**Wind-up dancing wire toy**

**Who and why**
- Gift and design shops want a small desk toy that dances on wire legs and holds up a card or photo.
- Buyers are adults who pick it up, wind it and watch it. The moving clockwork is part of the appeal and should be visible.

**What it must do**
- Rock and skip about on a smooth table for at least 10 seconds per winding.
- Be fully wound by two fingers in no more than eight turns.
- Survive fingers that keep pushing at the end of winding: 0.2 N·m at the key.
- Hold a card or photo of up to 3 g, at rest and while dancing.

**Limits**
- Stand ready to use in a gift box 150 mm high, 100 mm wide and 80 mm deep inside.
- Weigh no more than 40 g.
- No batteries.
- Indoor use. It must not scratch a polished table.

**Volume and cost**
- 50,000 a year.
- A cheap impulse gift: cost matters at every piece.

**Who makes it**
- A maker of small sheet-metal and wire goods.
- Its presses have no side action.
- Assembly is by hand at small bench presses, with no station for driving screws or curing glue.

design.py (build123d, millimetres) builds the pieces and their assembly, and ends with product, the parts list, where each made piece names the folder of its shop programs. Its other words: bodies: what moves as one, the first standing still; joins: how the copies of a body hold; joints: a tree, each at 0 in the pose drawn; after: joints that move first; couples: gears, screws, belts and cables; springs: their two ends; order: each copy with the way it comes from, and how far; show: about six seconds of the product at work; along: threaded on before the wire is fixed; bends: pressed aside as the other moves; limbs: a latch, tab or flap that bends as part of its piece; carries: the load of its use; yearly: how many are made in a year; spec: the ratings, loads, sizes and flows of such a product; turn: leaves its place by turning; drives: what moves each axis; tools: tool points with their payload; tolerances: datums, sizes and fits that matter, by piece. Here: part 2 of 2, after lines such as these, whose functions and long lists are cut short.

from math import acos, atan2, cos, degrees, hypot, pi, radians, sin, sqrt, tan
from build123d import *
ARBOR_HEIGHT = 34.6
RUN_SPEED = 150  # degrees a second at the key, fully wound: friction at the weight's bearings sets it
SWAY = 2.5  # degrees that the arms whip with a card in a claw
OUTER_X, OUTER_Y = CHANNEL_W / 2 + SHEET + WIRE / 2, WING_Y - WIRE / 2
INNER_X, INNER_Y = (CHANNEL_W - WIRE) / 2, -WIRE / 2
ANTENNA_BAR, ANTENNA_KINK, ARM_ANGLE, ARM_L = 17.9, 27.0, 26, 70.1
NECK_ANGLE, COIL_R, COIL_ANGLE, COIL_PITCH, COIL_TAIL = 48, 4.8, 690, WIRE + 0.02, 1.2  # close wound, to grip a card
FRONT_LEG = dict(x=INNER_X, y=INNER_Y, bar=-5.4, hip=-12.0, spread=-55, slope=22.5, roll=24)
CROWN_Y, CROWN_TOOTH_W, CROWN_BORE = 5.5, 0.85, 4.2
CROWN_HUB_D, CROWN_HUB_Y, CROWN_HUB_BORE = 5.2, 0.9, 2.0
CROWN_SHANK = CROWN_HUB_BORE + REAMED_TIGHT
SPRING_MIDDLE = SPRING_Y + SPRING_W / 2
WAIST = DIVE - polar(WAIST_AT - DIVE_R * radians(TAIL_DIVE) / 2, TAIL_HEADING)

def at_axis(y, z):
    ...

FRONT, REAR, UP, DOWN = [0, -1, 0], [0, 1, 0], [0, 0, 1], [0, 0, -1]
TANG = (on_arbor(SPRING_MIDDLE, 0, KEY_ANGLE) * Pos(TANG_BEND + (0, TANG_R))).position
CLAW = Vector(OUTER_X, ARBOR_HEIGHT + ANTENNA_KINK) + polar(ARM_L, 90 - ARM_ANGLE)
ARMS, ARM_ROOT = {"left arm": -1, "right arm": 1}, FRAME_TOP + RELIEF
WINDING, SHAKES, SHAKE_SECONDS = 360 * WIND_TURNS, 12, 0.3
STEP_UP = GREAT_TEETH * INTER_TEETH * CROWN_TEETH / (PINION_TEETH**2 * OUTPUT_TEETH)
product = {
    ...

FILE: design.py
    "limbs": [{"name": arm, "of": "Antenna-1", "box": [[min(0, way * ARM_L), -COIL_R, ARM_ROOT], [max(0, way * ARM_L), COIL_R, CLAW.Y]],
               "at": [way * OUTER_X, OUTER_Y, ARBOR_HEIGHT + ARM_ROOT], "axis": REAR, "range": [-SWAY, SWAY]} for arm, way in ARMS.items()],
    "bends": [["Click disc-1", "Great wheel-1"]],
    "springs": [{"copy": "Mainspring-1", "from": ["frame", [WAIST.X, SPRING_MIDDLE, ARBOR_HEIGHT + WAIST.Y]], "to": ["winding arbor", list(TANG)]}],
    "tolerances": {"Crown pinion": {"features": [{"at": [CROWN_SHANK / 2, 0, CROWN_Y / 2], "size": "js6"}]},
                   "Crown hub": {"features": [{"at": [CROWN_HUB_BORE / 2, 0, CROWN_Y / 2], "size": "JS7"}]}},
    "order": [
        {"group": "intermediate", "steps": [{"put": ["Intermediate pinion-1"]}, {"put": ["Intermediate wheel-1"], "from": REAR, "travel": 5}]},
        {"group": "crown", "steps": [{"put": ["Crown hub-1"]}, {"put": ["Crown wheel-1"], "from": REAR, "travel": 4}, {"put": ["Crown pinion-1"], "from": REAR, "travel": 10}]},
        {"group": "arbor", "steps": [
            {"put": ["Winding arbor-1"]},
            *[{"put": [piece], "from": REAR, "travel": 8} for piece in ("Spring washer-1", "Click disc-1", "Great wheel-1", "Wheel hub-1")]]},
        {"group": "weight", "steps": [{"put": ["Weight shaft-1"]}, *[{"put": [f"Weight plate-{k}"], "from": DOWN, "travel": 20} for k in (3, 2, 1)]]},
        {"group": "front", "steps": [
            {"put": ["Front plate-1"]},
            {"put": ["Arbor sleeve-1"], "from": REAR, "travel": 5},
            {"put": ["Front legs-1"], "turn": {"at": at_axis(INNER_Y, FRONT_LEG["bar"]), "axis": [-1, 0, 0], "angle": 45}, "path": [[0, 0, 0.8], [0, -0.25, 0.25], [0, -40, 0]]},
            *[{"put": [wire], "from": FRONT, "travel": 40} for wire in ("Rear legs-1", "Antenna-1")]]},
        {"put": ["Frame-1"]},
        {"put": ["Output pinion-1"], "from": FRONT, "travel": 15},
        {"put": ["@weight"], "from": UP, "travel": 10},  # home to its shoulder, with an anvil under the step
        {"put": ["@intermediate"], "from": FRONT, "travel": 15},
        {"put": ["@crown"], "from": FRONT, "travel": 15},
        {"put": ["@arbor"], "from": FRONT, "travel": 16},
        # A thimble spreads the eye until the tang drops into its slot, and the tail is twisted into the fork
        {"put": ["Mainspring-1"], "from": FRONT, "travel": 22},
        {"put": ["@front"], "from": FRONT, "travel": 50},
        {"put": ["Key-1"], "from": FRONT, "travel": 12},  # painted, and pressed home to its shoulder; then all bearings and the spring are oiled
        # The boots are stretched over the bent toes.
        {"put": ["Boot-1", "Boot-2"], "along": "Front legs-1"},
        {"put": ["Boot-3", "Boot-4"], "along": "Rear legs-1"},
    ],
    "show": [{"move": {"wind": WINDING}, "seconds": 2.4},
             *[{"move": {"run": RUN_SPEED * SHAKE_SECONDS * k, **dict.fromkeys(ARMS, SWAY * (-1) ** k * (k < SHAKES))}, "seconds": SHAKE_SECONDS, "steady": True}
               for k in range(1, SHAKES + 1)]],
    "spec": {"size": [None, None, 130], "grams": 30,
             "work": [{"drive": "run", "by": "spring", "out": "weight", "travel": round(WINDING * STEP_UP), "newtons": 0.1, "rated": 20}],
             "loads": [{"joint": "wind", "newton_metres": 0.2}]},  # fingers that lean on the key once the coils have closed
}
